We run inspection teams at events, plants and car parks, and look after our machines in our own small workshop. We need a remotely driven tracked robot with a camera on a folding mast, so that nobody has to walk up to a suspect object or into a bad room.

1. Volume: 20 a year. Cost matters, but this is a middle-priced product, not a cheap one.
2. It must pass a 700 mm clear doorway. Stowed, it must fit a van shelf 1,050 mm long and 450 mm high.
3. Two people lift it: 60 kg at most, ready to run.
4. With the mast up, the lens stands at least 650 mm above the floor. Raising takes under 10 s by remote control, and the mast stays where it is left, with or without power.
5. With the mast up, the camera turns at least 130 degrees to each side, and looks from 40 degrees below level to 80 above.
6. It drives at 0.9 m/s on the flat, climbs a 30 degree ramp with 10 kg of kit on its deck, and crosses sills and hoses 35 mm high.
7. It works for two hours on a charge. Our chargers and spares are for 24 V; installed motor power stays within 750 W. It is charged without being opened.
8. It works in rain, mud and grit, and is hosed down gently afterwards.
9. One emergency stop, within a bystander's reach, ends all driven motion. The robot then holds on the ramp and the picture stays on.
10. A dead robot must be freed with hand tools and pushed away.
11. If the raised mast drives into a beam or branch, its lifting drive must survive.
12. Damage to a track's running surface must be mendable in our workshop with hand tools.

**Design reasoning**

## What the ramp, the sill and the branch ask

I aim for 45 kg. A first tally of the pieces comes nearer 52 kg, so I size for 62 kg (608 N) with the 10 kg of kit.

- **Ramp:** 608 × sin 30° = 304 N of pull.
- **Turning on the spot:** at a friction of 0.7 and 471 mm of track on the ground, 0.7 × 608 × 0.471 / 4 = 50 N m. With tracks 475 mm apart, that is 105 N per track.
- **Sill:** the robot may rest on one pair of wheels, 304 N each. I double it for shock: 608 N.
- **Branch:** 100 N at the head, 506 mm from the mast's pivot, is 51 N m.

## Choices that shape the machine

| Question | Chosen | Alternative, and why it loses |
|---|---|---|
| Track | Rubber slats on two roller chains | A one-piece belt needs a mould for a 1.7 m loop and only 40 belts a year; one tear scraps it |
| Drive motors | Lengthwise, with right-angle gearboxes | In line with the axle, each side needs 42 + 100 + 32 + 14 = 188 mm before any gearbox; two make 376 in a 320 mm hull |
| Sprocket support | Own bearings in the hull's side | On the gearbox alone, 473 N of chain pull acts 120 mm from its face: 57 N m on its output bearings |
| Mast's place | Open, drained well between two sealed bays | One sealed hull needs a moving seal round a 100 mm wide foot that sweeps 90 degrees |
| Lift | Worm gearmotor, gear pair and slipping clutch | Keyed gears pass the branch's 51 N m on as 51 / 4.5 = 11 N m, to a gearmotor rated at 3.5 |

## Tracks that can be mended slat by slat

Each track is a matched pair of 08B chains, 132 pitches long, with 66 slats. A slat is rubber moulded on a 3 mm aluminium cleat, which ties the strands and takes two blind rivets. A damaged slat is drilled off and replaced.

Four acetal wheels a side run on the chain's rollers. Flanges outside both strands reach 13 mm past the link plates' inner edges and keep the track on in turns. The raised sprockets give a ramp of about 60 degrees at the front.

The stub axles are steel. At the 15 mm section, half the shock load acts at each bearing: 304 N × (104.5 + 5.5) mm / 331 mm³ = 101 MPa, where C45 yields at about 300. The 8 mm side plate widens to 97 mm where a fixed road axle's lobe meets the hull: 608 × 73.5 / 1,035 = 43 MPa, where 5052 softened by welding yields at about 65.

The far road wheel slides in a slot and takes up 28 mm of chain. Two pitches are 25.4 mm, so a worn chain can lose two and be tensioned again. Polyethylene strips carry the 620 mm upper run.

## Pull, speed and holding

Each 350 W gearmotor gives 14 N m at 200 rpm. On the 24-tooth sprocket's 48.6 mm radius that is 288 N and 1.02 m/s. Two give 576 N for the ramp's 304.

The 23 N m peak pulls 473 N. It acts 85.5 mm outside the outer bearing, and bends the 20 mm shaft to 473 × 85.5 / 785 = 52 MPa. That bearing carries 473 × 109.5 / 24 = 2.2 kN, within a 6204's static rating of about 6.5.

The spring brake holds 2 × 15 = 30 N m a side, or 617 N at the chain. A hand lever releases it.

## A mast that must give way before its gears do

I estimate turret and head at 1.2 kg, 0.49 m out, and foot and tube at 2.7 kg, 0.12 m out. Flat, they ask 9 N m.

The gearmotor's 3.5 N m, through 72:16 teeth, gives about 15 N m and lifts the mast in 7 s. The worm locks itself.

The lift wheel has no key. A disc spring squeezes it between two linings with 1,550 N: 1,550 × 0.3 × 2 × 19 mm = 18 N m dry, and 12 wet, or 11 after 0.4 mm of wear. All exceed the flat mast's 9; a harder blow slips. The angle sensor reads the pivot, after the clutch, so a slip doesn't lose the mast's position.

## Pan, tilt and the radio

The pan turret sits on a crossed roller bearing, and a brass dog on the servo's horn passes only torque. The head, 0.5 kg at 85 mm, asks 0.42 N m with the mast flat; the servo is rated at 1.5. Tilt uses the same servo through 24:32 teeth, with a hollow spindle for the cable.

The aerials sit inside the head, above the hull's metal, so its shell is nylon; aluminium would screen them.

## Materials and processes for twenty a year

| Pieces | Material | Process, and what it asks |
|---|---|---|
| Side plates, belly, bulkheads | 5052, 8 and 3 mm | Laser, bend, weld; tabs and slots locate them |
| Rails, crossbars | 6063 tube, 6061 bar | Saw and drill; bolted on, with shims for the welded hull's scatter |
| Carry bars, stop post | 6061 bar and tube, 5052 foot | Saw, turn and weld; the bars' turned ends locate them in the side plates |
| Covers, cradles, straps, tray | 5052 sheet | Laser and bend |
| Slats | Natural rubber on 6061 cleats | One small mould; 2,640 a year pay for it |
| Wheels | Acetal | Turned, with both rims in one chucking |
| Axles, drive shafts, sprockets | C45 | Turned; sprockets laser cut |
| Hubs, housings, turret | 6061 | Turned or milled |
| Lift wheel, clutch hub | 7075 | Turned; the wheel then hobbed |
| Pivot, lift pinion | Stainless 303 | Turned, then ground or hobbed; they stand in the wet well |
| Head shell and face | PA12 | Powder printed; no mould to pay for |

Chains, gearmotors, servos, bearings, seals, camera, radio and battery are bought.

## Power, stop and cables

A 25.6 V, 20 Ah battery holds 512 Wh. A 40 A slow fuse and the main switch feed two branches: the control board, with video and the mast's drives, and a contactor for the track drives. The stop button opens the contactor's coil circuit and the supplies of lift, pan and tilt. The main switch and a capped charging socket sit on the far wall.

The button stands on a post at the front of the deck. The post is a 60 mm tube that opens into the motors' bay, so the contacts stay dry. A sideways push of 200 N, 169 mm above the deck, is 34 N m. Two M4 screws hold the foot on 8 mm spacers in soft foam, so their lever is only 4 mm: 4.2 kN each, or 481 MPa, where stainless ones yield at 450. That fails. A rigid strip out to the crossbar's edges must replace foam and spacers there; at 10 mm the screws take 192 MPa. The foot's bending at its weld is then to be worked out. The raised mast stops 189 mm behind the post, so no hand is caught between them. The button's lead crosses the bay loose, and the near cover lifts off with the post on it.

Cables enter the well through glands. The mast cable hangs slack there and unplugs under the mast's flange. A 300 mm loop outside the turret serves the pan; 150 degrees need 275, so no slip ring is fitted. The controller pans only with the mast up, and centres the head before it comes down: with the mast flat, a turned loop would catch on the far carry bar.

## Building it, and getting back in

1. Weld and coat the tub; fit drives, axles and wheels.
2. Fit battery and electronics tray.
3. Bed rails and crossbars in sealant on the walls' edges, and bolt them.
4. Close the chains and rivet the slats.
5. Lower the bench-built lift into the well; fit covers, stop post, mast and head.

With the tray and straps off, the battery lifts out between the crossbars. A gearmotor is 238 mm long under a 222 mm opening, so it must be tipped out, or the frame unbolted.

## Check against the brief

| Need | Verdict |
|---|---|
| 700 mm doorway | Met: 605 mm |
| Shelf 1,050 × 450 mm | Met: about 967 × 439, over the near carry bar and the stop button, with the head square to the mast |
| 60 kg | Met on estimates of 45 to 52 kg; to be weighed. The bare hull offers no grip, so a 20 mm bar is welded between the side plates at each end, 32 mm off the wall, above the switch and socket and below the folded mast. All 60 kg on one bar, doubled for a jerk, bend its middle to 1,177 × 320 / 4 / 785 = 120 MPa of 6061's 240, its welded ends to at most 60, and the side plates' ears to 589 × 35 / 901 = 23. The bar's ends also twist the ears: that is to be worked out, and the ears deepened if they yield |
| Lens at 650 mm | Met: 741 mm |
| Raised in 10 s, stays put | Met: 7 s, self-locking; wet clutch to be tested |
| View | Met: 150 degrees each way, 45 down, 90 up |
| 0.9 m/s | Met: 1.02 m/s at rated speed |
| 30 degree ramp with 10 kg | Pull met; grip of 0.58 to be tested. With its weight central it tips only if the centre of gravity is above 235 / tan 30° = 407 mm, and the deck is at 270. The smooth covers need lashing points for the kit |
| 35 mm sills | 44 mm clear under the axle lobes; climbing to be tested |
| Two hours | 512 Wh / 200 W = 2.6 h; the mean draw is to be tested |
| 24 V, 750 W | Power met: about 710 W of motors. Chargers open: the buyer must say whether theirs have a setting for this lithium battery and stay under its 5 A charging fuse; if not, the robot needs its own |
| Closed charging | Met: capped socket on the far wall |
| Rain and hosing | To be tested, also with mud and grit in the chains; the bearings of the wheels and of the mast's pivot must be ordered with rubber seals |
| Emergency stop | Met for driven motion and picture; the brakes hold the ramp's pull, but grip is to be tested. On the far wall the button would be only 195 mm above the floor, between the moving tracks, which is out of a standing bystander's reach. On its post ahead of the mast its top is at 439 mm, 11 below the shelf's limit, and a bystander need only stoop to it from the front or either side |
| Pushing a dead robot | The brakes release by hand, under a cover with eight screws; the push against the 15:1 gears is to be tested |
| Blow to the mast | Not met yet: the clutch still passes 18 / 4.5 = 4 N m to a gearmotor rated at 3.5. One rated at 6 N m at the same speed must replace it, as the linings' friction may run half above the assumed 0.3, and may need more room in the well; the blow is then to be tested. Struck the other way, the upright mast rests on its buffers |
| Track repair | Met: two rivets a slat |
| Middle price | Not costed; all pieces must be priced before release |

One weak spot can't stay: the well is open, so fingers can reach the lift gears. A guard must cover them, and its clearance to the swinging foot has to be worked out.

Weak spots that stay open:

- The smooth tread will probably slip on kerbs of 50 mm and more; the brief asks for 35.
- Pan and tilt have neither clutch nor brake: a sideways blow reaches the servo gears, and the head may sag after a stop. If tests show that it does, tilt needs a brake to keep the picture on its target, and the buyer must say whether spare servos will do for blows.
- With the mast flat, the camera can't look straight ahead, so the robot is driven with it raised.

The model that follows still lacks the stronger lift gearmotor, the gear guard, the strip under the stop post and the lashing points. It can't be released until all four are in.

design.py (build123d, millimetres) builds the pieces and their assembly, and ends with product, the parts list, where each made piece names the folder of its shop programs. Its other words: bodies: what moves as one, the first standing still; joins: how the copies of a body hold; joints: a tree, each at 0 in the pose drawn; couples: gears, screws, belts and cables; rolls: how it runs on the floor; cables: drawn only; order: each copy with the way it comes from, and how far; show: about six seconds of the product at work; along: threaded on before the wire is fixed; carries: the load of its use; yearly: how many are made in a year; spec: the ratings, loads, sizes and flows of such a product; drives: what moves each axis; tools: tool points with their payload. Part 1 of 4:

FILE: design.py
"""Tracked camera robot: welded hull, two slat tracks on roller chain, folding mast, pan and tilt head."""

import functools
import math

from build123d import *


# Threads and fits
PITCH = {2.5: 0.45, 3: 0.5, 4: 0.7, 5: 0.8, 6: 1, 8: 1.25}  # metric coarse
CLEAR = {2.5: 2.9, 3: 3.4, 4: 4.5, 5: 5.5, 6: 6.6, 8: 9}  # clearance holes
SLIP, LEAD, PILOT = 0.06, 0.5, 2.3  # play of a spigot, lead-in chamfer, hole for a tapping screw
TIGHT, TIGHT_PLASTIC = 0.02, 0.1  # interference of a pressed bearing
END_PLAY = 0.3  # beside a circlip or sleeve, for the scatter of sheet and sawn lengths and for the warm wheels' growth
B6202, B6204, B6803 = (15, 35, 11, 21.4), (20, 47, 14, 28.6), (17, 26, 5, 19.9)  # bore, outside, width, inner ring
CROSSED = (25, 41, 8, 32.7)  # crossed roller bearing: bore, outside, width, rollers' circle
CLIP14, CLIP15, CLIP25 = (13.4, 1, 3.5, 2.1), (14.3, 1, 3.6, 2.2), (23.9, 1.2, 4.4, 3)  # DIN 471: groove, thickness, lug, back
GLAND_D, GLAND_PITCH = 16, 1.5
SOCKET_D, SOCKET_HOLE, SOCKET_NOSE, SOCKET_BACK = 16, 16.5, 8.5, 10.5  # round sockets, M16 x 1
BONDED, BONDED_T = {4: (4.5, 7), 5: (5.7, 9), 6: (6.7, 11)}, 1  # bonded seals under the screws that pass the hull

# Tracks
TRACK_X, TRACK_W, TRACK_H = 237.5, 125, 250
CHAIN_PITCH, ROLLER_D, LINK_H, LINK_T, LINK_GAP, PIN_D, PIN_L = 12.7, 8.5, 11.8, 1.6, 7.75, 4.45, 17  # ISO 606 08B
TAB_H, TAB_W, TAB_REACH = 8.9, 11, 12.7  # bent tab on every outer link
LINKS, TEETH = 132, 24
SLAT_W, SLAT_T, SLAT_FLAT, SLAT_CROWN, SLAT_END = 24, 8, 14, 1.2, 3
RIVET_X, RIVET_HOLE, RIVET_SEAT = 39, 4.1, 11
CLEAT_W, CLEAT_L, CLEAT_T, CLEAT_R = 18, 96, 3, 2  # the metal bar in each slat, which ties the strands and takes the rivets
CHAIN_X = RIVET_X + TAB_REACH
PITCH_R = CHAIN_PITCH / 2 / math.sin(math.pi / TEETH)
LOW_Z = PITCH_R + TAB_H + SLAT_T
HIGH_Z = TRACK_H - LOW_Z
DRIVE_Y, IDLER_Y, ROAD_Y = -305, 315, 235

# Hull
HULL_X, SIDE_T, SHEET_T = 160, 8, 3
HULL_NEAR, HULL_FAR, FLOOR_Z, NOSE_RUN, NOSE_ANGLE = -355, 335, 90, 90, 40
WELL_NEAR, WELL_FAR = -95, 107
WELD_LAND, LOBE_R, LOBE_FLARE = 7, 22, 45  # side plate beyond the belly and round the road axles, whose lobes widen toward the weld
TENON_W, TENON_PLAY, TENON_X, TENON_Y = 20, 0.2, 100, 150  # the side plates hang on the belly's tabs and the bulkheads stand in its slots, ready for welding
RAIL_W, RAIL_H, RAIL_WALL, RAIL_L, RAIL_Z, PLUG_H, PLUG_DEEP = 40, 30, 2, 700, 236, 3, 6
FRAME_PLAY, BOLT_Z = 0.5, 257  # each side of the frame, filled last by a shim that is chosen to fit; the bolts' heads pass over the tracks
BAR_W, BAR_YS = 20, (-346, -104, 116, 326)  # crossbars under the covers
BEAD_LEG, BEAD_RETURN = 5, 20  # the fillet of sealant between the frame and each wall that it lies on; its ends turn along the side plates
COVER_W, COVER_T, COVER_LIP, COVER_OVER, COVER_XS = 258, 2, 35, 20, (-90, -30, 30, 90)
GASKET_T, GASKET_SET, COVER_SPACER = 3, 2, 8  # free, and squeezed down to the spacers that sit in its holes
VENT_Y, VENT_Z, VENT_D, VENT_L = 187, 255, 15, 13  # breathers of the battery's bay
NEAR_VENT, NEAR_VENT_HOLE = (-135, 200), 8.2  # x and z of the motors' bay's breather, which opens into the well under the left rail
GLANDS_FAR = {"mast": (-135, 125), "sensors": (-135, 165), "power": (135, 120), "signals": (135, 155), "lift": (135, 190)}  # x, z
GLANDS_NEAR = {name: GLANDS_FAR[name] for name in ("power", "signals")}
PANEL_Z, PANEL = 195, {"charge": (-75, SOCKET_HOLE), "switch": (0, 22.3)}  # x and hole in the far wall
DRAINS, DRAIN_D = [(x, y) for x in (-60, 60) for y in (-70, 80)], 10  # in the well's floor
HULL_Y, OUT_X, RAIL_TOP = (HULL_NEAR + HULL_FAR) / 2, HULL_X + SIDE_T, RAIL_Z + RAIL_H
FRAME_X, SIDE_TOP = HULL_X - FRAME_PLAY, RAIL_TOP - 2
RAIL_X, BAR_L, BAR_Z = FRAME_X - RAIL_W / 2, 2 * (FRAME_X - RAIL_W), RAIL_Z + RAIL_H / 2
INSIDE_Z, KNEE_Z = FLOOR_Z + SHEET_T, FLOOR_Z + NOSE_RUN * math.tan(math.radians(NOSE_ANGLE))
DECK_Z = RAIL_TOP + GASKET_SET + COVER_T
NEAR_SPAN, FAR_SPAN = BAR_YS[1] - BAR_YS[0], BAR_YS[3] - BAR_YS[2]
GRIP_D, GRIP_OUT, GRIP_Z, EAR_R = 20, 42, 225, 13  # carry bars between the side plates' ears, above the panel and short of the head's sweep
GRIPS = [(HULL_NEAR - GRIP_OUT, GRIP_Z), (HULL_FAR + GRIP_OUT, GRIP_Z)]
BUTTON_Y, BUTTON_Z, BUTTON_LEAD, BUTTON_FOOT = -310, 400, 20, (80, 84, 5)  # the stop button's post; the button's top is 39 higher, under the shelf's 450
BUTTON_TUBE, BUTTON_WALL, BUTTON_PLUG, BUTTON_BORE, BUTTON_SCREW = 60, 2.5, 13, 44, 10
BUTTON_TUBE_L = BUTTON_Z - SHEET_T - DECK_Z - BUTTON_FOOT[2]

# Running gear
WHEEL_D, WHEEL_L, RIM_W, WHEEL_WAIST, WHEEL_BORE, WHEEL_HOLE, WHEEL_PCD = 88.7, 110, 6.6, 41, 30, 12, 58
LIP_D, LIP_T, LIP_LEAD, LIP_GAP, LIP_ROOT, LIP_BORE = 112, 4, 2, 6, 83, 72  # a flange outside each strand, 0.8 from its pins, reaches 13 past the plates' inner edge
AXLE_SPIGOT, AXLE_SPIGOT_L, AXLE_FLANGE, AXLE_FLANGE_T, AXLE_SHOULDER, AXLE_END = 14, 6, 32, 6, 20, 3.5
SLOT_Y, SLOT_TRAVEL = 256, 56  # the far road wheel tensions the track: 28 of take-up from new, so a worn chain can lose two pitches and be set again
TENSION_Y, SETTER_D, SETTER_BORE, SETTER_L, WASHER_T, GUIDE_WASHER_T = 200, 22, 8.5, 14, 4, 1.6
BLOCK_L, BLOCK_W, BLOCK_SCREWS, JACK_L = 36, 20, 20, 90
GUIDE_L, GUIDE_H, GUIDE_T, GUIDE_Y, GUIDE_RAMP, POST_Z, POST_D = 480, 24, 6, 150, (30, 5), 215, 16
WHEEL_X = TRACK_X - WHEEL_L / 2
GUIDE_TOP = HIGH_Z + WHEEL_D / 2
SPACER_L, POST_L = TRACK_X - CHAIN_X - GUIDE_T / 2 - OUT_X, 2 * CHAIN_X - GUIDE_T

# Track drives
HOUSING_D, HOUSING_L, HOUSING_PILOT, HOUSING_PCD, SEAL_D, SEAL_W = 80, 42, 52, 68, 35, 7
GEARBOX_D, GEARBOX_W, GEARBOX_SPIGOT, GEARBOX_NECK, OUTPUT_D = 84, 70, 3, 50, 30
MOTOR_D, MOTOR_L, BRAKE_D, BRAKE_L, ENCODER_D, ENCODER_L = 80, 100, 76, 32, 44, 14
SHAFT_END, SHAFT_IN, SHAFT_SEAT, COLLAR_D, COLLAR_L = 18, 58, 60, 26, 10
KEY_W, KEY_L, KEY_DEEP, KEYWAY_OUT = 6, 32, 3.5, 2.8  # DIN 6885
HUB_X, HUB_PILOT, HUB_FLANGE, HUB_FLANGE_T, HUB_WAIST, HUB_BORE, HUB_PCD = 178, 40, 74, 10, 36, 28, 60
SPROCKET_T, SPROCKET_D, TOOTH_SEAT, TOOTH_FLANK = 6, 103, 4.4, 25  # flank: degrees from the gap's middle
DRIVER_SIZE, DRIVER_HOLES, DRIVER_Y = (100, 80, 28), (88, 68), -195  # its terminals lie open between the motors
GEARBOX_X = HULL_X - HOUSING_L
SPROCKET_XS = [TRACK_X + way * CHAIN_X - SPROCKET_T / 2 for way in (-1, 1)]

# Mast cradle and lift
PIVOT_Y, PIVOT_Z, LEAN = 7, 235, 45
CHEEK_X, CRADLE_T, CRADLE_Y, CRADLE_L, CRADLE_ARM, CRADLE_SPINE, CRADLE_PITCH = 88, 5, 17, 170, 22, 38, 66
CRUSH_D, CRUSH_BORE, CRUSH_KNURL = 8, 5.3, 0.08  # sleeves that keep the cradle's bolts from squashing the rails
TIE_Y, TIE_Z, TIE_W, TIE_T, TIE_SCREWS = -10, 148, 60, 10, 40
CUP_D, CUP_PILOT, CUP_PILOT_L, CUP_BORE, CUP_PCD = 58, 40, 4, 29, 48
PIVOT_END, PIVOT_SLEEVE, MAGNET_D, MAGNET_T = 4, 20, 6, 3
LIFT_MODULE, LIFT_TEETH, LIFT_PINION, LIFT_W, PINION_ANGLE, BACKLASH = 1.25, 72, 16, 24, 30, 0.15
CLUTCH_D, CLUTCH_SEAT, CLUTCH_BORE, CLUTCH_FLAT, CLUTCH_PCD, CLUTCH_SET = 50, 26, 25, 10, 36, 15
DISC_T, DISC_RECESS, DISC_SUNK, PRESSURE_T, NUT_AF, NUT_T = 3, 54, 5, 3, 30, 3.5  # the linings lie sheltered in the wheel
SPRING_T, DISC_SPRING_FREE, SPRING_PRESSED = 1.25, 2.85, 1.2  # DIN 2093 C 50: 1550 N, and 1450 after 0.4 of wear; the clutch slips at 18 N m dry and 12 wet, and the flat mast asks 9
SPRING_H = DISC_SPRING_FREE - SPRING_PRESSED
YOKE_X, YOKE_BORE, YOKE_TONGUE, YOKE_SCREWS = 24, 24, 20, (-18, 18)
PINION_HUB, PINION_NECK, PINION_SET, JOURNAL_D, BUSH_D, BUSH_FLANGE, BUSH_FLANGE_T, BUSH_L = 16, 12, 4, 8, 12, 16, 2, 8
WORM_BOX, WORM_END, WORM_HOLES, WORM_CAN, WORM_SHAFT, WORM_OUT, WORM_FLAT = (58, 40, 33), 18, (48, 30), (31.5, 52), 8, 15, 3
LIMITS = [(-43, 1.5), (41, 11)]  # y and z from the pivot: the foot half covers these proximity switches when upright and when flat
STOP_D, STOP_H, STOP_X, STOP_Y = 10, 3, 30, 132  # rubber stops under the flat mast
LEDGE_L, LEDGE_W, LEDGE_T, LEDGE_X, LEDGE_STUD = 96, 20, 6, 38, 10  # its buffers meet the upright foot squarely
CHEEK_OUT, LIFT_CENTRES = CHEEK_X + CRADLE_T, LIFT_MODULE * (LIFT_TEETH + LIFT_PINION) / 2
PINION_Y, PINION_Z = PIVOT_Y - LIFT_CENTRES * math.sin(math.radians(PINION_ANGLE)), PIVOT_Z - LIFT_CENTRES * math.cos(math.radians(PINION_ANGLE))
WEB_X = LIFT_W / 2 - DISC_SUNK
DISC_X = WEB_X + DISC_T

# Mast: "along" runs up it from the pivot, "out" toward the viewer
FOOT_W, FOOT_T, FOOT_L, FOOT_D, FOOT_OFFSET, LUG_R, NECK_FRONT, NECK_BACK = 100, 6, 150, 60, 68, 26, 45, 62
SKIN_L, SKIN_T, SKIN_FLANGE, SKIN_SCREWS, SKIN_INSET = 108, 4, 24, (62, 96), 16
END_T, END_BORE, END_SCREWS, MAST_PLUG_L = 12, 25, 36, 48
FLANGE_T, FLANGE_BORE, FLANGE_SCREWS, SPIGOT_L, SPIGOT_BORE, TUBE_SCREW = 6, 24, 46, 26, 32, 13
TUBE_D, TUBE_WALL, TUBE_L = 45, 2.5, 190
FOOT_IN, SPIGOT_D = FOOT_W / 2 - FOOT_T, TUBE_D - 2 * TUBE_WALL - 0.3
TUBE_TOP = FOOT_L + FLANGE_T + TUBE_L

# Pan and tilt: heights from the tube's top
NECK_D, NECK_H, PAN_D, PAN_WALL, PAN_FLOOR, PAN_H, PAN_GLAND, PAN_SPOT = 52, 27, 82, 2.5, 4, 79, 14, 23
LID_T, LID_DEEP, LID_BORE, LID_FLOOR = 3, 11.5, 36, 3
CLAMP_D, CLAMP_T, CLAMP_PCD, CLAMP_NIP = 58, 5, 49, 0.05  # the ring presses the pan bearing's split outer ring shut
TABLE_D, TABLE_TOP, TABLE_T = 78, 90, 6
DOG_L, DOG_W, DOG_T, DOG_R, DOG_LEAD, DOG_PLAY, DOG_POCKET = 20, 10, 4, 3, 0.3, (0.6, 0.04), 6  # the pan servo gives torque only
PAN_SEAL, TILT_SEAL, RUN_GAP = (30, 37, 4), (19, 27, 4), 0.5  # greased lip seals: shaft, outside, width
PAN_RANGE, TILT_RANGE, OVERRUN = 150, (-45, 90), 2  # degrees; the stops lie just beyond
STOP_PIN, STOP_PIN_L, STOP_SLOT, STOP_DEEP, PAN_STOP_R, TILT_STOP_R = 4, 10, 5, 3.5, 34, 18.5  # a pin in an arc slot ends each axis
SERVO_SIZE, SERVO_END, SERVO_R, SERVO_HOLES, HORN_D, HORN_T, HORN_PCD, HORN_PILOT = (46.5, 28.5, 34), 11.25, 3, (40, 22), 20, 2, 14, 6
TILT_W, TILT_D, TILT_H, TILT_AXIS, TILT_R, TILT_COVER, TILT_GLAND = 64, 48, 106, 70, 6, 3, 15
TILT_WALL, TILT_BACK, POCKET_R, TILT_LIP, TILT_INSET, COVER_SPIGOT = 4, 16, 10, 23, 4.5, 2
COVER_RELIEF = 0.3  # the tilt cover's lower edge clears the table, so that only its spigot places it
LINK_Y, LINK_SCREWS = 17, 16  # two screws in the housing's front hold the head's connector
TILT_FOOT, TILT_FOOT_T, TILT_FOOT_SCREWS = 70, 6, (30, 60)
TILT_TEETH, TILT_PINION, TILT_GEAR_W, TILT_BOSS, TILT_BACKLASH = 32, 24, 6, 3, 0.07  # module 1; cover, servo and pinion are piloted, so the centres hold to 0.12
SPINDLE_BORE, SPINDLE_HEX, SPINDLE_END, BOSS_D, BOSS_PCD, BOSS_SUNK = 10, 14.5, 14, 46, 36, 3.5
LID_TOP, TILT_CENTRES = PAN_H + LID_T, (TILT_TEETH + TILT_PINION) / 2

# Head: x to the right, y up, z toward what it looks at
HEAD_X, HEAD_DOWN = -85, 20
HEAD_W, HEAD_TOP, HEAD_R, CHIN_W, CHIN_Y, CHIN_R = 90, 43, 36, 76, -91, 30
HEAD_BACK, HEAD_SPLIT, HEAD_FRONT, BACK_R, FRONT_R, HEAD_WALL = -52, 26, 44, 28, 14, 3  # depths
HEAD_SCREWS, HEAD_POST, HEAD_LIP = [(x * w, y) for x, y in ((29, 27), (27, -72)) for w in (-1, 1)], 10, 3
BEZEL_D, BEZEL_BORE, BEZEL_T, BEZEL_SCREWS, WINDOW_D, WINDOW_T, LENS_PAD = 48, 28, 3, 41, 33, 2, 8
RING_CORD, RING_GAP = 2, 1.7  # the window's O-ring
LAMP_Y, LAMP_SIZE, LAMP_BOARD, LAMP_SCREWS, LAMP_Z, LAMP_LEADS = -33, (34, 14), (56, 18), 47, 34, (0, 5.5)
CAMERA_SIZE, CAMERA_SCREWS, CAMERA_Z, LENS_D = (40, 40, 52), 32, 24, 24
SPEAKER_Y, SPEAKER_D, SPEAKER_H = -64, 28, 5
RADIO_SIZE, RADIO_SCREWS, RADIO_Y, RADIO_Z, RADIO_POST = (46, 36, 9), 38, -46, -38, 11.5
AERIAL_SIZE, AERIAL_Y = (40, 8, 0.8), -7  # two crossed dipoles inside the nylon shell, above all metal of the hull
SPOTS, SPOT_D, SPOT_THREAD, SPOT_R, SPOT_SCREWS, SPOT_Z = [(-53, -68), (-33, -107)], 16, 10, 11, [(-43, -83), (-37, -91)], 20
BOSS_X = HEAD_W / 2 + 1

# Battery and electronics
BATTERY_SIZE, BATTERY_SOCKET_X, BATTERY_SOCKET_Z = (220, 115, 110), 40, 85
BUFFERS, BUFFER_L = [(side * 80, INSIDE_Z + BATTERY_SIZE[2] / 2) for side in (-1, 1)], 20  # x and z on the far bulkhead
STRAP_W, STRAP_T, STRAP_FOOT, STRAP_YS, STRAP_SCREW, STRAP_PAD = 25, 2, 23, (150, 220), 127, 90
MOUNT_D, MOUNT_H, MOUNT_X = 15, 15, 98
CLINCH_D, STUD_D, STANDOFF_D = 6.4, 4, 4.2  # holes for clinch nuts M5, studs M4 and standoffs
TRAY_SIZE, TRAY_Y, STANDOFF_H, BOARD_T = (230, 170), 217, 8, 1.6
CONTROL_SIZE, CONTROL_HOLES, CONTROL_AT = (160, 72), [(x, y) for x in (-76, 0, 76) for y in (-32, 32)], (0, 173)
COMPUTER_SIZE, COMPUTER_HOLES, COMPUTER_AT = (85, 56), (58, 49), (-45, 244)  # 54 is free for its plugs
UNITS = {"contactor": ((46, 38, 34), 32, (88, 255)), "fuse": ((70, 24, 24), 50, (15, 288)), "control fuse": ((36, 16, 18), 24, (70, 224)), "charge fuse": ((36, 16, 18), 24, (-70, 290))}  # size, screws, place
SOCKETS = {"supply": (24, 27), "coil": (50, 27), "stop": (80, 24), "lift": (80, -12), "signals": (80, 8), "mast": (-80, 10), "sensors": (-80, -17), "computer": (-57, 29), "network": (-63, 16)}  # mouths on the control board
BATTERY_Y = WELL_FAR + SHEET_T + BUFFER_L + BATTERY_SIZE[1] / 2  # between the buffers and the belly's slope; it lifts straight out between the crossbars
STRAP_X, STRAP_H = BATTERY_SIZE[0] / 2 + GASKET_SET, BATTERY_SIZE[2] + GASKET_SET  # inside; strips of the gaskets' foam press on the battery
STRAP_TOP = INSIDE_Z + STRAP_H + STRAP_T
TRAY_Z = STRAP_TOP + MOUNT_H
BOARD_Z = TRAY_Z + STANDOFF_H

UP, DOWN = (Align.CENTER, Align.CENTER, Align.MIN), (Align.CENTER, Align.CENTER, Align.MAX)
SIDES = (-1, 1)


# Helpers


def at(origin, z_dir=(0, 0, 1), x_dir=None):
    return Plane(origin=origin, z_dir=z_dir, x_dir=x_dir).location


def across(side, x, y, z):
    """On the left (-1) or right (1) side, with z pointing outward and x away from the viewer."""
    return at((side * x, y, z), (side, 0, 0), (0, 1, 0))


def grid(dx, dy, centre=(0, 0)):
    return [(centre[0] + i * dx / 2, centre[1] + j * dy / 2) for i in SIDES for j in SIDES]


def circle_of(d, count, start=45):
    return [(d / 2 * math.cos(a), d / 2 * math.sin(a)) for a in (math.radians(start + k * 360 / count) for k in range(count))]


def radial(d, z, count=4, start=45):
    """Places round a cylinder, with z pointing outward."""
    return [at((x, y, z), (x, y, 0)) for x, y in circle_of(d, count, start)]


def tapped(d, depth):
    """A blind tapped hole at each current location, drilled three pitches deeper."""
    Cylinder(d / 2, depth, align=DOWN, mode=Mode.SUBTRACT)
    Cylinder(round(d - PITCH[d], 1) / 2, depth + 3 * PITCH[d], align=DOWN, mode=Mode.SUBTRACT)


def bored(d, depth):
    Cylinder(d / 2, depth, align=DOWN, mode=Mode.SUBTRACT)


def half_section(*corners):
    """Half the section of a turned piece from its corners (diameter, z); a third number chamfers that corner."""
    points, out = [Vector(c[0] / 2, c[1]) for c in corners], []
    for k, (p, corner) in enumerate(zip(points, corners)):
        out += [p + (points[(k + way) % len(points)] - p).normalized() * corner[2] for way in SIDES] if len(corner) > 2 else [p]
    with BuildSketch(Plane.XZ) as section:
        with BuildLine():
            Polyline(*out, close=True)
        make_face()
    return section.sketch


def folded(plane, t, *corners):
    """The section of a sheet that is bent, with an inner radius of t, at these corners of its middle line."""
    with BuildSketch(plane) as section:
        with BuildLine():
            FilletPolyline(*corners, radius=1.5 * t)
        trace(line_width=t)
    return section.sketch


def stop_slot(radius, start, end):
    """A stop pin's way between two angles, and a little further."""
    with BuildSketch() as slot:
        with BuildLine(mode=Mode.PRIVATE) as arc:
            CenterArc((0, 0), radius, start - OVERRUN, end - start + 2 * OVERRUN)
        SlotArc(arc.edge(), STOP_SLOT)
    return slot.sketch


def gear_outline(module, teeth, backlash=BACKLASH):
    """Involute teeth of 20 degrees, with a tooth on +x."""
    pitch, pressure = module * teeth / 2, math.radians(20)
    base, root, tip = pitch * math.cos(pressure), pitch - 1.25 * module, pitch + module
    involute = lambda r: math.tan(math.acos(base / r)) - math.acos(base / r)
    half = lambda r: (math.pi * module / 2 - backlash) / (2 * pitch) + involute(pitch) - involute(max(r, base))
    with BuildSketch() as outline:
        with BuildLine():
            for k in range(teeth):
                point = lambda r, way, n=k: Vector(r, 0).rotate(Axis.Z, 360 * n / teeth + way * math.degrees(half(r)))
                for way in SIDES:
                    ThreePointArc(point(max(root, base), way), point(pitch, way), point(tip, way))
                    if root < base:
                        Line(point(root, way), point(base, way))
                RadiusArc(point(tip, -1), point(tip, 1), -tip)
                RadiusArc(point(root, 1), point(root, -1, k + 1), -root)
        make_face()
    return outline.sketch


def chain_runs(tension_y):
    """The four straight runs, clockwise from the drive sprocket: wheel before, wheel after, heading, turn at the end."""
    hubs = [Vector(DRIVE_Y, HIGH_Z), Vector(IDLER_Y, HIGH_Z), Vector(tension_y, LOW_Z), Vector(-ROAD_Y, LOW_Z)]
    ways = [math.degrees(math.atan2((b - a).Y, (b - a).X)) for a, b in zip(hubs, hubs[1:] + hubs[:1])]
    return [(hubs[k], hubs[(k + 1) % 4], ways[k], (ways[k] - ways[(k + 1) % 4]) % 360) for k in range(4)]


def tensioned_wheel():
    """Where the far road wheel stands when the chain is taut."""
    y = SLOT_Y
    for _ in range(40):
        y += (LINKS - TEETH) * CHAIN_PITCH - sum((b - a).length for a, b, _, _ in chain_runs(y))
    return y


TAUT_Y = tensioned_wheel()
RUNS = chain_runs(TAUT_Y)
CHAIN_START = (sum((b - a).length / CHAIN_PITCH + turn * TEETH / 360 for a, b, _, turn in RUNS[:2]) + TAUT_Y / CHAIN_PITCH) % 1  # a roller lies under the middle road wheel
SPROCKET_TURN = -CHAIN_START * 360 / TEETH
WHEELS = [(IDLER_Y, HIGH_Z), (TAUT_Y, LOW_Z), (0, LOW_Z), (-ROAD_Y, LOW_Z)]


def chain_pin(pitches):
    for a, b, way, turn in RUNS:
        straight, wrap = (b - a).length / CHAIN_PITCH, turn * TEETH / 360
        if pitches <= straight:
            return a + (b - a) * (pitches / straight) + Vector(0, PITCH_R).rotate(Axis.Z, way)
        if pitches <= straight + wrap:
            return b + Vector(0, PITCH_R).rotate(Axis.Z, way - (pitches - straight) * 360 / TEETH)
        pitches -= straight + wrap


PINS = [chain_pin(CHAIN_START + k) for k in range(LINKS)]
LINK_PLACES = [Location((p + q) / 2, (0, 0, math.degrees(math.atan2((q - p).Y, (q - p).X)))) for p, q in zip(PINS, PINS[1:] + PINS[:1])]


# Hull


BLOCK_HOLES = [(TENSION_Y, LOW_Z + way * BLOCK_SCREWS / 2) for way in SIDES]


def frame_openings():
    """For the frame's bolts and the breather."""
    with BuildSketch() as openings:
        with Locations(*[(y, BOLT_Z) for y in BAR_YS]):
            Circle(CLEAR[6] / 2)
        with Locations((VENT_Y, VENT_Z + VENT_D)):
            SlotCenterToCenter(2 * VENT_D, VENT_D + 5, rotation=90)
    return openings.sketch


def make_side_plate():
    near, far, low, top = HULL_NEAR - WELD_LAND, HULL_FAR + WELD_LAND, FLOOR_Z - WELD_LAND, SIDE_TOP
    skid, flare = SLOT_Y + SLOT_TRAVEL / 2 - TENSION_Y, math.radians(LOBE_FLARE)
    tip, root = -LOBE_R / math.sin(flare), KNEE_Z - WELD_LAND - LOW_Z
    with BuildSketch() as lobe:
        Polygon((0, tip), ((root - tip) * math.tan(flare), root), ((tip - root) * math.tan(flare), root), align=None)
        fillet(lobe.vertices().sort_by(Axis.Y)[0], LOBE_R)
    with BuildPart() as plate:
        with BuildSketch() as outline:
            Polygon((near, top), (near, KNEE_Z - WELD_LAND), (near + NOSE_RUN, low), (far - NOSE_RUN + WELD_LAND, low), (far, KNEE_Z - 2 * WELD_LAND), (far, top), align=None)
            fillet(outline.vertices().filter_by(lambda v: v.Y > low + 1), WELD_LAND - 1)
            with Locations((HULL_NEAR, GRIP_Z), (HULL_FAR, GRIP_Z)):  # ears for the carry bars
                SlotCenterToCenter(2 * GRIP_OUT, 2 * EAR_R)
            with Locations(*WHEELS[2:]):
                add(lobe.sketch)
            with Locations((TENSION_Y + skid / 2, LOW_Z)):  # a long lobe for the tensioner, outside the sealed bays
                SlotCenterToCenter(skid, 2 * LOBE_R)
                Rectangle(skid + 2 * LOBE_R, KNEE_Z - LOW_Z, align=(Align.CENTER, Align.MIN))
            with Locations(WHEELS[0], *WHEELS[2:], *GRIPS):
                Circle(AXLE_SPIGOT / 2 + 0.1, mode=Mode.SUBTRACT)
            with Locations((SLOT_Y, LOW_Z)):
                SlotCenterToCenter(SLOT_TRAVEL, AXLE_SPIGOT + 0.2, mode=Mode.SUBTRACT)
            with Locations(*BLOCK_HOLES):
                Circle(3, mode=Mode.SUBTRACT)  # M6
            with Locations(*[(way * TENON_Y, low) for way in SIDES]):
                Rectangle(TENON_W + TENON_PLAY, 2 * (INSIDE_Z - low), mode=Mode.SUBTRACT)
            with Locations((DRIVE_Y, HIGH_Z)):
                Circle(HOUSING_PILOT / 2 + 0.1, mode=Mode.SUBTRACT)
                with Locations(*circle_of(HOUSING_PCD, 4)):
                    Circle(CLEAR[6] / 2, mode=Mode.SUBTRACT)
            with Locations(*[(way * GUIDE_Y, POST_Z) for way in SIDES]):
                Circle(CLEAR[6] / 2, mode=Mode.SUBTRACT)
            add(frame_openings(), mode=Mode.SUBTRACT)
        extrude(amount=SIDE_T)
    return plate.part


DRIVER_SCREWS = grid(*DRIVER_HOLES, (0, DRIVER_Y))
STRAP_SCREWS = [(side * STRAP_SCREW, y) for y in STRAP_YS for side in SIDES]


def make_belly():
    near, far, floor = HULL_NEAR + SHEET_T / 2, HULL_FAR - SHEET_T / 2, FLOOR_Z + SHEET_T / 2
    knee = KNEE_Z + SHEET_T / 2
    with BuildPart() as belly:
        extrude(folded(Plane.YZ, SHEET_T, (near, RAIL_Z), (near, knee), (near + NOSE_RUN, floor), (far - NOSE_RUN, floor), (far, knee), (far, RAIL_Z)), amount=HULL_X, both=True)
        with Locations(*[(0, way * TENON_Y, FLOOR_Z) for way in SIDES]):
            Box(2 * OUT_X, TENON_W, SHEET_T, align=UP)
        with BuildSketch(Plane.XY.offset(FLOOR_Z)):
            for places, d in ((DRIVER_SCREWS, CLEAR[4]), (STRAP_SCREWS, CLEAR[5]), (DRAINS, DRAIN_D)):
                with Locations(*places):
                    Circle(d / 2)
            with Locations(*[(side * TENON_X, y) for side in SIDES for y in (WELL_NEAR - SHEET_T / 2, WELL_FAR + SHEET_T / 2)]):
                Rectangle(TENON_W + TENON_PLAY, SHEET_T + TENON_PLAY)
        extrude(amount=SHEET_T, mode=Mode.SUBTRACT)
        for x, d in PANEL.values():
            with Locations(at((x, HULL_FAR, PANEL_Z), (0, 1, 0))):
                bored(d, SHEET_T)
    return belly.part


def bulkhead(glands, holes, d):
    with BuildPart() as wall:
        with BuildSketch():
            with Locations((0, INSIDE_Z)):
                Rectangle(2 * HULL_X, RAIL_Z - INSIDE_Z, align=(Align.CENTER, Align.MIN))
            with Locations(*[(side * TENON_X, INSIDE_Z) for side in SIDES]):
                Rectangle(TENON_W, 2 * SHEET_T)
            with Locations(*glands.values()):
                Circle(GLAND_D / 2 + 0.15, mode=Mode.SUBTRACT)
            with Locations(*holes):
                Circle(d / 2, mode=Mode.SUBTRACT)
        extrude(amount=SHEET_T)
    return wall.part


def make_near_bulkhead():
    return bulkhead(GLANDS_NEAR, [NEAR_VENT], NEAR_VENT_HOLE)


def make_far_bulkhead():
    return bulkhead(GLANDS_FAR, BUFFERS, CLEAR[4])


def make_buffer_ledge():
    with BuildPart() as ledge:
        Box(LEDGE_L, LEDGE_W, LEDGE_T, align=DOWN)
        with Locations(*[(side * LEDGE_X, 0) for side in SIDES]):
            bored(4, LEDGE_T)  # M4
    return ledge.part


CRADLE_SCREWS = [CRADLE_Y + k * CRADLE_PITCH for k in (-1, 0, 1)]


def make_rail():
    with BuildPart() as rail:
        with BuildSketch(Plane.XZ.offset(-HULL_Y)):
            Rectangle(RAIL_W, RAIL_H)
            Rectangle(RAIL_W - 2 * RAIL_WALL, RAIL_H - 2 * RAIL_WALL, mode=Mode.SUBTRACT)
        extrude(amount=RAIL_L / 2, both=True)
        with Locations(*[across(1, RAIL_W / 2, y, BOLT_Z - BAR_Z) for y in BAR_YS]):
            bored(CLEAR[6], RAIL_W)
        with Locations(across(1, RAIL_W / 2, VENT_Y, VENT_Z - BAR_Z)):
            bored(8, RAIL_W)  # M8 x 1 in both walls, for the breather's stem
        with Locations(*[(0, y, RAIL_H / 2) for y in CRADLE_SCREWS]):
            bored(CLEAR[5], RAIL_WALL)
        with Locations(*[at((0, y, -RAIL_H / 2), (0, 0, -1)) for y in CRADLE_SCREWS]):
            bored(CRUSH_D, RAIL_WALL)
    return rail.part


def make_frame_shim():
    with BuildPart() as shim:
        with BuildSketch():
            with Locations((HULL_Y, (SIDE_TOP + RAIL_Z) / 2)):
                RectangleRounded(RAIL_L, SIDE_TOP - RAIL_Z, 1)
            add(frame_openings(), mode=Mode.SUBTRACT)
        extrude(amount=FRAME_PLAY)
    return shim.part


def make_frame_bead():
    """Sealant in the corner between a bay's wall (y = 0) and the frame (z = 0); it runs under shims, rails and crossbar, from side plate to side plate."""
    with BuildPart() as bead:
        with BuildSketch(Plane.YZ):
            Polygon((0, 0), (0, -BEAD_LEG), (BEAD_LEG, 0), align=None)
        extrude(amount=HULL_X, both=True)
        with BuildSketch(Plane.XZ):
            Polygon((HULL_X, 0), (HULL_X - BEAD_LEG, 0), (HULL_X, -BEAD_LEG), align=None)
            mirror(about=Plane.YZ)
        extrude(amount=-BEAD_RETURN)
    return bead.part


def make_rail_plug():
    with BuildPart() as plug:
        Box(RAIL_W, RAIL_H, PLUG_H, align=UP)
        chamfer(plug.edges().group_by(Axis.Z)[-1], 1)
        Box(RAIL_W - 2 * RAIL_WALL + 0.08, RAIL_H - 2 * RAIL_WALL + 0.08, PLUG_DEEP, align=DOWN)
        Box(RAIL_W - 4 * RAIL_WALL, RAIL_H - 4 * RAIL_WALL, PLUG_DEEP, align=DOWN, mode=Mode.SUBTRACT)
    return plug.part


def make_crossbar():
    with BuildPart() as bar:
        Box(BAR_L, BAR_W, RAIL_H)
        with Locations(*[across(side, BAR_L / 2, 0, BOLT_Z - BAR_Z) for side in SIDES]):
            tapped(6, 16)
        with Locations(*[(x, 0, RAIL_H / 2) for x in COVER_XS]):
            tapped(4, 7.5)
    return bar.part


def cover(span):
    """The origin lies on the deck, over the outer crossbar; the lip hangs at -y."""
    lip = COVER_T / 2 - COVER_OVER
    with BuildPart() as lid:
        extrude(folded(Plane.YZ, COVER_T, (lip, -COVER_LIP), (lip, -COVER_T / 2), (span + BAR_W / 2, -COVER_T / 2)), amount=COVER_W / 2, both=True)
        fillet([*lid.edges().filter_by(Axis.Z).group_by(Axis.Y)[-1], *lid.edges().filter_by(Axis.Y).group_by(Axis.Z)[0]], COVER_T)
        with Locations(*[(x, y) for x in COVER_XS for y in (0, span)]):
            bored(CLEAR[4], COVER_T)
    return lid.part


def make_near_cover():
    with BuildPart() as lid:
        add(cover(NEAR_SPAN))
        with Locations((0, BUTTON_Y - BAR_YS[0])):
            bored(BUTTON_LEAD, COVER_T)  # the stop button's lead
    return lid.part


def make_far_cover():
    return cover(FAR_SPAN)


def gasket(span):
    with BuildPart() as ring:
        with BuildSketch():
            with Locations((0, span / 2)):
                RectangleRounded(COVER_W, span + BAR_W, 2)
                RectangleRounded(BAR_L, span - BAR_W, 2, mode=Mode.SUBTRACT)
            with Locations(*[(x, y) for x in COVER_XS for y in (0, span)]):
                Circle(COVER_SPACER / 2, mode=Mode.SUBTRACT)
        extrude(amount=GASKET_T)
    return ring.part


def make_near_gasket():
    return gasket(NEAR_SPAN)


def make_far_gasket():
    return gasket(FAR_SPAN)


def make_carry_bar():
    """Its shoulders stand between the side plates, its spigots in their ears."""
    spigot = AXLE_SPIGOT - SLIP
    with BuildPart() as bar:
        revolve(half_section((0, -OUT_X), (spigot, -OUT_X, LEAD), (spigot, -HULL_X), (GRIP_D, -HULL_X), (GRIP_D, HULL_X), (spigot, HULL_X), (spigot, OUT_X, LEAD), (0, OUT_X)), Axis.Z)
    return bar.part


def make_stop_foot():
    """The origin lies on the deck, over the outer crossbar; two of the cover's screws pass through it."""
    width, length, thick = BUTTON_FOOT
    with BuildPart() as foot:
        with BuildSketch():
            with Locations((0, (length - BAR_W) / 2)):
                RectangleRounded(width, length, 4)
            with Locations(*[(x, 0) for x in COVER_XS[1:3]]):
                Circle(CLEAR[4] / 2, mode=Mode.SUBTRACT)
            with Locations((0, BUTTON_Y - BAR_YS[0])):
                Circle(BUTTON_LEAD / 2, mode=Mode.SUBTRACT)
        extrude(amount=thick)
    return foot.part


def make_stop_post():
    with BuildPart() as post:
        Cylinder(BUTTON_TUBE / 2, BUTTON_TUBE_L, align=UP)
        Hole(BUTTON_TUBE / 2 - BUTTON_WALL)
        with Locations(*radial(BUTTON_TUBE, BUTTON_TUBE_L + SHEET_T - BUTTON_SCREW)):
            bored(CLEAR[4], 2 * BUTTON_WALL)
    return post.part


def make_stop_cap():
    """z = 0 is its top, which carries the stop button."""
    hole, plug, end = 22.3, BUTTON_TUBE - 2 * BUTTON_WALL - 0.3, -SHEET_T - BUTTON_PLUG
    with BuildPart() as cap:
        revolve(half_section((hole, 0), (BUTTON_TUBE, 0, LEAD), (BUTTON_TUBE, -SHEET_T), (plug, -SHEET_T), (plug, end, LEAD), (BUTTON_BORE, end), (BUTTON_BORE, -SHEET_T), (hole, -SHEET_T)), Axis.Z)
        with Locations(*radial(plug, -BUTTON_SCREW)):
            bored(4, 6)  # M4
    return cap.part


# Tracks and running gear


def make_cleat():
    with BuildPart() as cleat:
        with BuildSketch():
            RectangleRounded(CLEAT_W, CLEAT_L, CLEAT_R)
            with GridLocations(0, 2 * RIVET_X, 1, 2):
                Circle(RIVET_HOLE / 2, mode=Mode.SUBTRACT)
        extrude(amount=CLEAT_T)
    return cleat.part


def make_slat():
    """The rubber that is bonded round the cleat; the rivets' heads lie 3.3 under its tread."""
    edge = SLAT_T - SLAT_CROWN
    with BuildPart() as slat:
        with BuildSketch(Plane.XZ):
            Polygon((-SLAT_W / 2, 0), (SLAT_W / 2, 0), (SLAT_W / 2, edge), (SLAT_FLAT / 2, SLAT_T), (-SLAT_FLAT / 2, SLAT_T), (-SLAT_W / 2, edge), align=None)
        extrude(amount=TRACK_W / 2, both=True)
        with BuildSketch(Plane.YZ):
            with Locations(*[(side * TRACK_W / 2, SLAT_T) for side in SIDES]):
                RegularPolygon(SLAT_END, 4)
        extrude(amount=SLAT_W, both=True, mode=Mode.SUBTRACT)
        with BuildSketch():
            RectangleRounded(CLEAT_W, CLEAT_L, CLEAT_R)
        extrude(amount=CLEAT_T, mode=Mode.SUBTRACT)
        with Locations(*[(0, side * RIVET_X, SLAT_T) for side in SIDES]):
            bored(RIVET_SEAT, SLAT_T)
    return slat.part


def make_chain():
    """A matched pair of strands; the tabs face each other."""
    inside = LINK_GAP / 2 + LINK_T + 0.1
    with BuildPart() as inner:
        with BuildSketch():
            SlotCenterToCenter(CHAIN_PITCH, LINK_H)
        extrude(amount=LINK_GAP / 2 + LINK_T, both=True)
        Box(3 * CHAIN_PITCH, 2 * LINK_H, LINK_GAP, mode=Mode.SUBTRACT)
        with GridLocations(CHAIN_PITCH, 0, 2, 1):
            Cylinder(ROLLER_D / 2, LINK_GAP)
            Cylinder(PIN_D / 2 + 0.04, PIN_L, mode=Mode.SUBTRACT)
    with BuildPart() as outer:
        with BuildSketch(Plane.XY.offset(inside), Plane.XY.offset(-inside - LINK_T)):
            SlotCenterToCenter(CHAIN_PITCH, LINK_H)
        extrude(amount=LINK_T)
        with GridLocations(CHAIN_PITCH, 0, 2, 1):
            Cylinder(PIN_D / 2, PIN_L)
        with Locations((0, TAB_H, -inside)):
            Box(TAB_W, TAB_H, LINK_T, align=(Align.CENTER, Align.MAX, Align.MAX))
            Box(TAB_W, LINK_T, TAB_REACH, align=(Align.CENTER, Align.MAX, Align.MAX))
        with Locations(at((0, TAB_H, -TAB_REACH), (0, 1, 0))):
            bored(RIVET_HOLE, LINK_T)
    strands = [Rot(0, turn, 0) * Pos(0, 0, CHAIN_X) for turn in (0, 180)]
    return Part(Compound([(inner if k % 2 else outer).part.solid().moved(place * strand) for k, place in enumerate(LINK_PLACES) for strand in strands]).wrapped)


def make_rivet():
    grip = CLEAT_T + LINK_T
    with BuildPart() as rivet:
        revolve(half_section((0, 1.7), (3.5, 1.7), (8.4, 0.6), (8.4, 0), (4, 0), (4, -grip), (5.8, -grip - 0.3), (4.3, -grip - 4), (0, -grip - 4)), Axis.Z)
    return rivet.part


def make_wheel():
    """The rims run on the chains' rollers, from z = 0 to WHEEL_L; the flanges stand beyond them."""
    seat, width, face = B6202[1] - TIGHT_PLASTIC, B6202[2], -LIP_GAP - LIP_T
    half = [(WHEEL_BORE, width), (seat, width), (seat, 0, LEAD), (LIP_BORE, 0), (LIP_BORE, face, LEAD), (LIP_D, face, LEAD), (LIP_D, -LIP_GAP, LIP_LEAD), (LIP_ROOT, -LIP_GAP), (LIP_ROOT, 0),
            (WHEEL_D, 0, LEAD), (WHEEL_D, RIM_W, LEAD), (WHEEL_WAIST, RIM_W)]
    with BuildPart() as wheel:
        revolve(half_section(*half, *[(c[0], WHEEL_L - c[1], *c[2:]) for c in reversed(half)]), Axis.Z)
        with Locations(*[(x, y, WHEEL_L) for x, y in circle_of(WHEEL_PCD, 6, 30)]):
            bored(WHEEL_HOLE, WHEEL_L)  # mud falls out here
    return wheel.part


def make_axle():
    """z = 0 bears on the side plate."""
    d, shoulder, spigot = B6202[0], WHEEL_X - OUT_X, AXLE_SPIGOT - SLIP
    groove = shoulder + WHEEL_L + END_PLAY
    with BuildPart() as axle:
        revolve(half_section((0, -AXLE_SPIGOT_L), (spigot, -AXLE_SPIGOT_L, LEAD), (spigot, 0), (AXLE_FLANGE, 0, LEAD), (AXLE_FLANGE, AXLE_FLANGE_T, LEAD), (AXLE_SHOULDER, AXLE_FLANGE_T), (AXLE_SHOULDER, shoulder), (d, shoulder),
                             (d, groove), (CLIP15[0], groove), (CLIP15[0], groove + 1.1), (d, groove + 1.1), (d, groove + AXLE_END, LEAD), (0, groove + AXLE_END)), Axis.Z)
        with Locations(at((0, 0, -AXLE_SPIGOT_L), (0, 0, -1))):
            tapped(8, 18)
    return axle.part


def make_tension_block():
    with BuildPart() as block:
        Box(BLOCK_W, BLOCK_L, BLOCK_W, align=UP)
        with Locations(*[(0, way * BLOCK_SCREWS / 2, BLOCK_W) for way in SIDES]):
            bored(CLEAR[6], BLOCK_W)
        with Locations(across(1, BLOCK_W / 2, 0, BLOCK_W / 2)):
            bored(6, BLOCK_W)  # M6, for the jack screw that pushes the collar; the axle's own screw then clamps it
    return block.part


def make_guide_strip():
    """The chain's rollers run on the edge at y = 0."""
    end, (run, drop) = GUIDE_L / 2, GUIDE_RAMP
    with BuildPart() as strip:
        with BuildSketch() as outline:
            Polygon((-end, -GUIDE_H), (end, -GUIDE_H), (end, -drop), (end - run, 0), (run - end, 0), (-end, -drop), align=None)
            fillet(outline.vertices(), drop)
            with Locations(*[(way * GUIDE_Y, POST_Z - GUIDE_TOP) for way in SIDES]):
                Circle(CLEAR[6] / 2, mode=Mode.SUBTRACT)
        extrude(amount=GUIDE_T)
    return strip.part


def sleeve(outside, bore, length):
    with BuildPart() as tube:
        revolve(half_section((bore, 0), (outside, 0, LEAD), (outside, length, LEAD), (bore, length)), Axis.Z)
    return tube.part


def make_tension_collar():
    return sleeve(SETTER_D, SETTER_BORE, SETTER_L)


def make_guide_spacer():
    return sleeve(POST_D, CLEAR[6], SPACER_L)


def make_guide_post():
    with BuildPart() as post:
        revolve(half_section((0, 0), (POST_D, 0, LEAD), (POST_D, POST_L, LEAD), (0, POST_L)), Axis.Z)
        with Locations((0, 0, POST_L), at((0, 0, 0), (0, 0, -1))):
            tapped(6, 16)
    return post.part


# Track drives: z points outward, from the gearbox's mounting face

BEARING_ZS = (GEARBOX_SPIGOT, GEARBOX_SPIGOT + B6204[2] + COLLAR_L)
HUB_Z = HUB_X - GEARBOX_X
HUB_STEP = SHAFT_SEAT - 0.1  # the washer is clamped on the shaft's end, so the screw doesn't crush the hub against the narrow shoulder
KEY_ZS = (-SHAFT_IN / 2, HUB_Z + SHAFT_SEAT / 2)


def make_drive_housing():
    seat, deep, end = B6204[1], BEARING_ZS[1] + B6204[2], HOUSING_L + SIDE_T
    with BuildPart() as housing:
        revolve(half_section((seat, 0, LEAD), (HOUSING_D, 0, LEAD), (HOUSING_D, HOUSING_L, LEAD), (HOUSING_PILOT, HOUSING_L), (HOUSING_PILOT, end, LEAD), (SEAL_D, end, LEAD), (SEAL_D, deep), (seat, deep)), Axis.Z)
        with Locations(*[(x, y, HOUSING_L) for x, y in circle_of(HOUSING_PCD, 4)]):
            bored(CLEAR[6], HOUSING_L)
    return housing.part


def make_drive_shaft():
    d, end, collar, tip = B6204[0] + TIGHT / 2, SHAFT_END - SLIP / 2, BEARING_ZS[0] + B6204[2], HUB_Z + SHAFT_SEAT
    with BuildPart() as shaft:
        revolve(half_section((0, -SHAFT_IN), (end, -SHAFT_IN, 1), (end, 0), (d, 0, LEAD), (d, collar), (COLLAR_D, collar), (COLLAR_D, BEARING_ZS[1]), (d, BEARING_ZS[1]), (d, HUB_Z, 0.3), (end, HUB_Z), (end, tip, 1), (0, tip)), Axis.Z)
        with BuildSketch(Plane.YZ.offset(SHAFT_END / 2 - KEY_DEEP)):
            with Locations(*[(0, z) for z in KEY_ZS]):
                SlotOverall(KEY_L, KEY_W, rotation=90)
        extrude(amount=KEY_W, mode=Mode.SUBTRACT)
        with Locations((0, 0, tip)):
            tapped(8, 20)
    return shaft.part


def make_key():
    with BuildPart() as key:
        with BuildSketch(Plane.YZ.offset(SHAFT_END / 2 - KEY_DEEP)):
            SlotOverall(KEY_L, KEY_W, rotation=90)
        extrude(amount=KEY_W)
    return key.part


def keyway(length):
    """In a bore for the drive shaft, up from the current location."""
    Box(SHAFT_END / 2 + KEYWAY_OUT, KEY_W, length, align=(Align.MIN, Align.CENTER, Align.MIN), mode=Mode.SUBTRACT)


def make_sprocket_hub():
    near, far, pilot, step = SPROCKET_XS[0] + SPROCKET_T - HUB_X, SPROCKET_XS[1] - HUB_X, HUB_PILOT - SLIP, HUB_STEP
    end = far + SPROCKET_T
    with BuildPart() as hub:
        revolve(half_section((SHAFT_END, 0, 0.3), (pilot, 0, LEAD), (pilot, near), (HUB_FLANGE, near, LEAD), (HUB_FLANGE, near + HUB_FLANGE_T), (HUB_WAIST, near + HUB_FLANGE_T), (HUB_WAIST, far - HUB_FLANGE_T),
                             (HUB_FLANGE, far - HUB_FLANGE_T), (HUB_FLANGE, far, LEAD), (pilot, far), (pilot, end, LEAD), (HUB_BORE, end, LEAD), (HUB_BORE, step), (SHAFT_END, step)), Axis.Z)
        keyway(step)
        with Locations(*[(x, y, far) for x, y in circle_of(HUB_PCD, 6, 30)]):
            bored(6, far)  # M6 through both flanges
    return hub.part


def make_sprocket():
    flank = math.radians(TOOTH_FLANK)
    foot = Vector(PITCH_R - TOOTH_SEAT * math.sin(flank), TOOTH_SEAT * math.cos(flank))
    top = foot + Vector(math.cos(flank), math.sin(flank)) * 1.4 * TOOTH_SEAT
    with BuildPart() as sprocket:
        with BuildSketch(mode=Mode.PRIVATE) as gap:
            with BuildLine():
                ThreePointArc(foot, (PITCH_R - TOOTH_SEAT, 0), (foot.X, -foot.Y))
                Polyline((foot.X, -foot.Y), (top.X, -top.Y), top, foot)
            make_face()
        with BuildSketch():
            Circle(SPROCKET_D / 2)
            with PolarLocations(0, TEETH):
                add(gap.sketch, mode=Mode.SUBTRACT)
            Circle(HUB_PILOT / 2, mode=Mode.SUBTRACT)
            with Locations(*circle_of(HUB_PCD, 6, 30)):
                Circle(CLEAR[6] / 2, mode=Mode.SUBTRACT)
        extrude(amount=SPROCKET_T)
    return sprocket.part


def make_shaft_seal():
    d = B6204[0]
    with BuildPart() as seal:
        revolve(half_section((d, 0), (SEAL_D, 0, LEAD), (SEAL_D, SEAL_W, LEAD), (SEAL_D - 3, SEAL_W), (SEAL_D - 3, 1.5), (d + 4, 1.5), (d + 4, SEAL_W - 1), (d + 1, SEAL_W - 1), (d, SEAL_W - 2), (d + 2, 2)), Axis.Z)
    return seal.part


MOTOR_AXIS = Plane.YZ.offset(GEARBOX_NECK).shift_origin((GEARBOX_NECK, 0, -GEARBOX_W / 2))


def make_drive_gearbox():
    with BuildPart() as box:
        Cylinder(GEARBOX_D / 2, GEARBOX_W, align=DOWN)
        fillet(box.edges().group_by(Axis.Z)[0], 8)
        with Locations(MOTOR_AXIS):
            Box(GEARBOX_W - 4, GEARBOX_W - 4, GEARBOX_NECK, align=DOWN)
            Cylinder(MOTOR_D / 2, 6, align=DOWN)
        Cylinder((B6204[1] - SLIP) / 2, GEARBOX_SPIGOT, align=UP)
        Cylinder(OUTPUT_D / 2 + 4, GEARBOX_SPIGOT, align=UP, mode=Mode.SUBTRACT)
        bored(OUTPUT_D + 0.1, GEARBOX_W - 4)
        with Locations(*circle_of(HOUSING_PCD, 4)):
            bored(6, 14)
    return box.part


def make_drive_output():
    with BuildPart() as output:
        Cylinder(OUTPUT_D / 2, GEARBOX_W - 4.1, align=DOWN)
        bored(SHAFT_END, GEARBOX_W)
        with Locations((0, 0, -GEARBOX_W)):
            keyway(GEARBOX_W)
    return output.part


def make_drive_motor():
    with BuildPart() as motor:
        Cylinder(MOTOR_D / 2, MOTOR_L, align=UP)
        with BuildSketch(Plane.XY.offset(10)):  # cooling ribs
            with PolarLocations(MOTOR_D / 2, 16):
                Rectangle(6, 6)
        extrude(amount=MOTOR_L - 20, mode=Mode.SUBTRACT)
    return motor.part


def make_drive_brake():
    with BuildPart() as brake:
        revolve(half_section((0, 0), (BRAKE_D, 0), (BRAKE_D, 5), (BRAKE_D - 12, 5), (BRAKE_D - 12, 9), (BRAKE_D, 9), (BRAKE_D, BRAKE_L, 2), (0, BRAKE_L)), Axis.Z)
        with Locations(across(1, BRAKE_D / 2 - 2, 0, 20)):  # hand release: thrown over, it lets a dead robot be pushed
            Box(14, 6, 30, align=UP)
    return brake.part


def make_drive_encoder():
    with BuildPart() as encoder:
        revolve(half_section((0, 0), (ENCODER_D, 0), (ENCODER_D, ENCODER_L, 2), (0, ENCODER_L)), Axis.Z)
    return encoder.part


def make_motor_driver():
    length, width, height = DRIVER_SIZE
    with BuildPart() as driver:
        Box(length, width, 10, align=UP)  # heat sink base
        Box(length - 20, width - 20, height, align=UP)
        with Locations(*[(0, way * (width / 2 - 5), 10) for way in SIDES]):
            Box(length - 30, 10, 12, align=UP)  # terminal rows
        with Locations(*[(x, y, 8) for x, y in grid(*DRIVER_HOLES)]):
            bored(4, 8)
    return driver.part

# Cradle and lift


def cradle(side):
    """The cheek hangs from a plate that lies on the rail; a window leaves two arms between them."""
    t, low = CRADLE_T, TIE_Z - 6
    near, far, shoulder = CRADLE_Y - CRADLE_L / 2, CRADLE_Y + CRADLE_L / 2, PIVOT_Z - CUP_D / 2
    with BuildPart() as part:
        extrude(folded(Plane.XZ.offset(-CRADLE_Y), t, (side * (CHEEK_X + t / 2), low), (side * (CHEEK_X + t / 2), RAIL_TOP + t / 2), (side * HULL_X, RAIL_TOP + t / 2)), amount=CRADLE_L / 2, both=True)
        with Locations((0, CRADLE_Y, RAIL_TOP - t - 1)):
            Box(2 * (HULL_X - CRADLE_SPINE), CRADLE_L - 2 * CRADLE_ARM, 3 * t, align=UP, mode=Mode.SUBTRACT)
        with BuildSketch(Plane.YZ):
            for edge, foot in ((near, TIE_Y - TIE_W / 2), (far, TIE_Y + TIE_W / 2)):
                with BuildLine():
                    Polyline((edge, shoulder), (edge, low), (foot, low), close=True)
                make_face()
            with Locations((PIVOT_Y, PIVOT_Z)):
                Circle(CUP_PILOT / 2 + 0.1)
                with Locations(*circle_of(CUP_PCD, 4)):
                    Circle(2)  # M4
                if side < 0:
                    with Locations(*LIMITS):
                        Circle(4)  # M8 x 1
            with Locations(*[(TIE_Y + way * TIE_SCREWS / 2, TIE_Z + TIE_T / 2) for way in SIDES]):
                Circle(CLEAR[5] / 2)
        extrude(amount=CHEEK_OUT, both=True, mode=Mode.SUBTRACT)
        fillet(part.edges().filter_by(Axis.Z).group_by(Axis.X)[-(side > 0)], t)
        with Locations(*[(side * RAIL_X, y, RAIL_TOP + t) for y in CRADLE_SCREWS]):
            bored(CLEAR[5], t)
    return part.part


def make_left_cradle():
    return cradle(-1)


def make_right_cradle():
    return cradle(1)


def make_tie_bar():
    with BuildPart() as bar:
        Box(2 * CHEEK_X, TIE_W, TIE_T, align=UP)
        with Locations(*[across(side, CHEEK_X, way * TIE_SCREWS / 2, TIE_T / 2) for side in SIDES for way in SIDES]):
            tapped(5, 14)
        with Locations(*[(0, y, TIE_T) for y in YOKE_SCREWS]):
            bored(5, TIE_T)  # M5
    return bar.part


WORM_SCREWS = grid(*WORM_HOLES, (WORM_END - WORM_BOX[0] / 2, 0))
WORM_PLACE = at((YOKE_X, PINION_Y, PINION_Z), (-1, 0, 0), (0, -1, 0))


def make_motor_yoke():
    """Its right wall carries the worm gearmotor, its left tongue the pinion's bush."""
    t, x, base, top = SHEET_T, YOKE_X - SHEET_T / 2, TIE_Z + TIE_T + SHEET_T / 2, PINION_Z + WORM_BOX[1] / 2
    middle, length = PINION_Y - WORM_END + WORM_BOX[0] / 2, WORM_BOX[0] + 2
    with BuildPart() as yoke:
        extrude(folded(Plane.XZ.offset(-middle), t, (-x, PINION_Z + YOKE_TONGUE / 2 + 2), (-x, base), (x, base), (x, top)), amount=length / 2, both=True)
        with Locations(*[(2 * t - YOKE_X, PINION_Y + way * (YOKE_TONGUE / 2 + length / 2), PINION_Z) for way in SIDES]):
            Box(2 * t, length, 2 * length, align=(Align.MAX, Align.CENTER, Align.CENTER), mode=Mode.SUBTRACT)
        with Locations(across(-1, YOKE_X, PINION_Y, PINION_Z)):
            bored(BUSH_D, t)
        with Locations(across(1, YOKE_X, PINION_Y, PINION_Z)):
            bored(YOKE_BORE, t)
            with Locations(*[(-a, b) for a, b in WORM_SCREWS]):
                bored(CLEAR[4], t)
        with Locations(*[(0, TIE_Y + y, base + t / 2) for y in YOKE_SCREWS]):
            bored(CLEAR[5], t)
    return yoke.part


def make_worm_gearbox():
    with BuildPart() as box:
        with Locations((WORM_END - WORM_BOX[0] / 2, 0)):
            Box(*WORM_BOX, align=DOWN)
        fillet(box.edges().filter_by(Axis.Z), 3)
        Cylinder(6.5, 1, align=UP)
        Hole(WORM_SHAFT / 2 + 0.05)
        with Locations(*WORM_SCREWS):
            bored(4, 6)
    return box.part


def make_worm_motor():
    """Its lead is potted in the end cap."""
    d, length = WORM_CAN
    with BuildPart() as motor:
        revolve(half_section((0, 0), (d, 0), (d, length - 3), (d + 2.5, length - 3), (d + 2.5, length + 10, 1.5), (0, length + 10)), Axis.Z)
    return motor.part


def make_worm_shaft():
    with BuildPart() as shaft:
        revolve(half_section((0, -WORM_BOX[2]), (WORM_SHAFT, -WORM_BOX[2]), (WORM_SHAFT, WORM_OUT, 0.4), (0, WORM_OUT)), Axis.Z)
        with Locations((WORM_FLAT, 0, WORM_OUT)):
            Box(WORM_SHAFT, WORM_SHAFT, 12, align=(Align.MIN, Align.CENTER, Align.MAX), mode=Mode.SUBTRACT)
    return shaft.part


PINION_ENDS = (SHEET_T + LEAD - YOKE_X, YOKE_X - SHEET_T - BUSH_FLANGE_T + BUSH_L)


def make_lift_pinion():
    """z = 0 is the middle of its teeth; the motor's shaft enters at -z."""
    (start, end), neck, journal = PINION_ENDS, YOKE_X - SHEET_T - BUSH_FLANGE_T - LEAD, JOURNAL_D - SLIP
    with BuildPart() as pinion:
        revolve(half_section((0, start), (PINION_HUB, start, LEAD), (PINION_HUB, 0), (PINION_NECK, 0), (PINION_NECK, neck), (journal, neck), (journal, end, LEAD), (0, end)), Axis.Z)
        extrude(gear_outline(LIFT_MODULE, LIFT_PINION), amount=LIFT_W / 2, both=True)
        with Locations(at((0, 0, start), (0, 0, -1))):
            bored(WORM_SHAFT + TIGHT, WORM_OUT - 2)
        with Locations(across(1, PINION_HUB / 2, 0, start + PINION_SET)):
            bored(4, PINION_HUB / 2)  # M4, onto the shaft's flat
    return pinion.part


def make_pinion_bush():
    with BuildPart() as bush:
        revolve(half_section((JOURNAL_D, -BUSH_FLANGE_T), (BUSH_FLANGE, -BUSH_FLANGE_T), (BUSH_FLANGE, 0), (BUSH_D, 0), (BUSH_D, BUSH_L - BUSH_FLANGE_T, 0.3), (JOURNAL_D, BUSH_L - BUSH_FLANGE_T)), Axis.Z)
    return bush.part
